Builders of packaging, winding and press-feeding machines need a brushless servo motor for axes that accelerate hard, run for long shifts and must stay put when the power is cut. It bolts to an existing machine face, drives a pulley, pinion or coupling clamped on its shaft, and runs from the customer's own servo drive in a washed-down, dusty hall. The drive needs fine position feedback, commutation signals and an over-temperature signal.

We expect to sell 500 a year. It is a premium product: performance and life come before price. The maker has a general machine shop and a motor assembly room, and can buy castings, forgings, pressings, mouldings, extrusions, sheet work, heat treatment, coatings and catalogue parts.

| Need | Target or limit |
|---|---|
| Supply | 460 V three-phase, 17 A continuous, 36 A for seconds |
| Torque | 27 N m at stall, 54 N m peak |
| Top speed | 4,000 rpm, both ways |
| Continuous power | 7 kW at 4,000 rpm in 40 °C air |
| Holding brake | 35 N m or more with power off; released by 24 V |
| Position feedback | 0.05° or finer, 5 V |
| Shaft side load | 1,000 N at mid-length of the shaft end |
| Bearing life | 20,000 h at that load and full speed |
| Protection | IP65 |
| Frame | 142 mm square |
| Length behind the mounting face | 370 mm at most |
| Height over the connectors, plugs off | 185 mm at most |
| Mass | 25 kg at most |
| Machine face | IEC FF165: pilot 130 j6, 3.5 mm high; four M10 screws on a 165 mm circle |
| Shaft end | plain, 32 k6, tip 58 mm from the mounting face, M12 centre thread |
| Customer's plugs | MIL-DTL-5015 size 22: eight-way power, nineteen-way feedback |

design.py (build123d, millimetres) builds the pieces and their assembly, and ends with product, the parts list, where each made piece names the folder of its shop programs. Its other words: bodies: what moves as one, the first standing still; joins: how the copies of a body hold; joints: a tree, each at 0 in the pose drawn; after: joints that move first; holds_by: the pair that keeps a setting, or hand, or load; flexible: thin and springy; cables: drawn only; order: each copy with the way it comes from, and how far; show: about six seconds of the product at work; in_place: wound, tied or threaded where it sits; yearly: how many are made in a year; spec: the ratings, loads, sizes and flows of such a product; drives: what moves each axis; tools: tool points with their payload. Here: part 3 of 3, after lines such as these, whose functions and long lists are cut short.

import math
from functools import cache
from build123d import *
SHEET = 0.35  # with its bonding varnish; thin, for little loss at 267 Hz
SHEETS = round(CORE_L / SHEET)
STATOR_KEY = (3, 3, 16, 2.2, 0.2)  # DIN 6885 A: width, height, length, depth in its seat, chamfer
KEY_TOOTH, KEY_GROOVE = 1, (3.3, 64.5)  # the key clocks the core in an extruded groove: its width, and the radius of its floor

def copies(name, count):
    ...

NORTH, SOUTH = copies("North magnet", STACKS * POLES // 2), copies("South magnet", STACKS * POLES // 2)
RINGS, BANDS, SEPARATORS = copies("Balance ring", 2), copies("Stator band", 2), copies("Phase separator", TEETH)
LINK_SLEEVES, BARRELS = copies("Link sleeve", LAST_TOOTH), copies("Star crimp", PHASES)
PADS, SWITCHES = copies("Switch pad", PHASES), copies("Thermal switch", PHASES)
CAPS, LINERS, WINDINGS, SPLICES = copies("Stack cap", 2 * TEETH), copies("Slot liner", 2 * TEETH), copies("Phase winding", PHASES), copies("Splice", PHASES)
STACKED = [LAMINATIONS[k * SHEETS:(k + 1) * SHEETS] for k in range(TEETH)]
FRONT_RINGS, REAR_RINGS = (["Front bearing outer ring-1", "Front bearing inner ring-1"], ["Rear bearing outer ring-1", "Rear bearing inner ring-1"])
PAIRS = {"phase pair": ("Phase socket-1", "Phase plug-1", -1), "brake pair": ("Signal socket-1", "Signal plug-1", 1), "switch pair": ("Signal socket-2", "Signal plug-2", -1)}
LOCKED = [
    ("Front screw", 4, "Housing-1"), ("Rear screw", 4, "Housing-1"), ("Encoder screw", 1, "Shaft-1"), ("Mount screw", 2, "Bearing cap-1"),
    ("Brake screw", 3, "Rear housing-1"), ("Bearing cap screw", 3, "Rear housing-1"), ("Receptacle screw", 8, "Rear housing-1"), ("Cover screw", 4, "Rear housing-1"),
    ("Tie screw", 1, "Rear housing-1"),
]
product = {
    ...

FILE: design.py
    "joins": [
        *[[name, "Shaft-1", "press"] for name in ("Rotor sleeve-1", *RINGS, FRONT_RINGS[1], REAR_RINGS[1])],
        *[[name, "Rotor sleeve-1", "glue"] for name in NORTH + SOUTH],
        *[["Rotor band-1", ring, "glue"] for ring in RINGS],  # and to every magnet's crown
        *[[dowel, "Housing-1", "press"] for dowel in copies("Dowel", 2)],
        ["Lip seal-1", "Front flange-1", "press"],
        ["Encoder plug-1", "Encoder body-1", "press"],  # it latches in its socket
        *[[plug, socket, "press"] for socket, plug, _ in PAIRS.values()],  # each latches in its socket
        *[["Power tie-1", name, "tie"] for name in ("Tie mount-1", *[socket for socket, *_ in PAIRS.values()])],
        ["Dust cap-1", "Feedback shell-1", "press"],  # ribs in its skirt catch in the thread
        ["Rating label-1", "Housing-1", "glue"], ["Inspection sticker-1", "Housing-1", "glue"],
        [STACKED[0][SHEETS // 2], "Housing-1", "press"],  # the shrink fit; it grips every sheet of the ring alike
        ["Stator key-1", STACKED[KEY_TOOTH][round(STATOR_KEY[2] / SHEET)], "glue"],
        *[[name, "Potting-1", "glue"] for name in ("Housing-1", *SWITCHES, *PADS, *CAPS, *LINERS, *SEPARATORS, *BANDS, *LINK_SLEEVES, *WINDINGS)],
        *[[CAPS[2 * k + end], stack[end - 1], "glue"] for k, stack in enumerate(STACKED) for end in (0, 1)],
        *[[barrel, wire, "crimp"] for barrel, winding in zip(BARRELS, WINDINGS) for wire in (winding, "Star link-1")],
        *[[splice, winding, "crimp"] for splice, winding in zip(SPLICES, WINDINGS)],
        *[[name, tapped, "glue"] for screw, count, tapped in LOCKED for name in copies(screw, count)],  # thread locker, which a key undoes
        *[[stack[k - 1], stack[k], "glue"] for stack in STACKED for k in range(SHEETS - 1, 0, -1)],  # bonding varnish
    ],
}
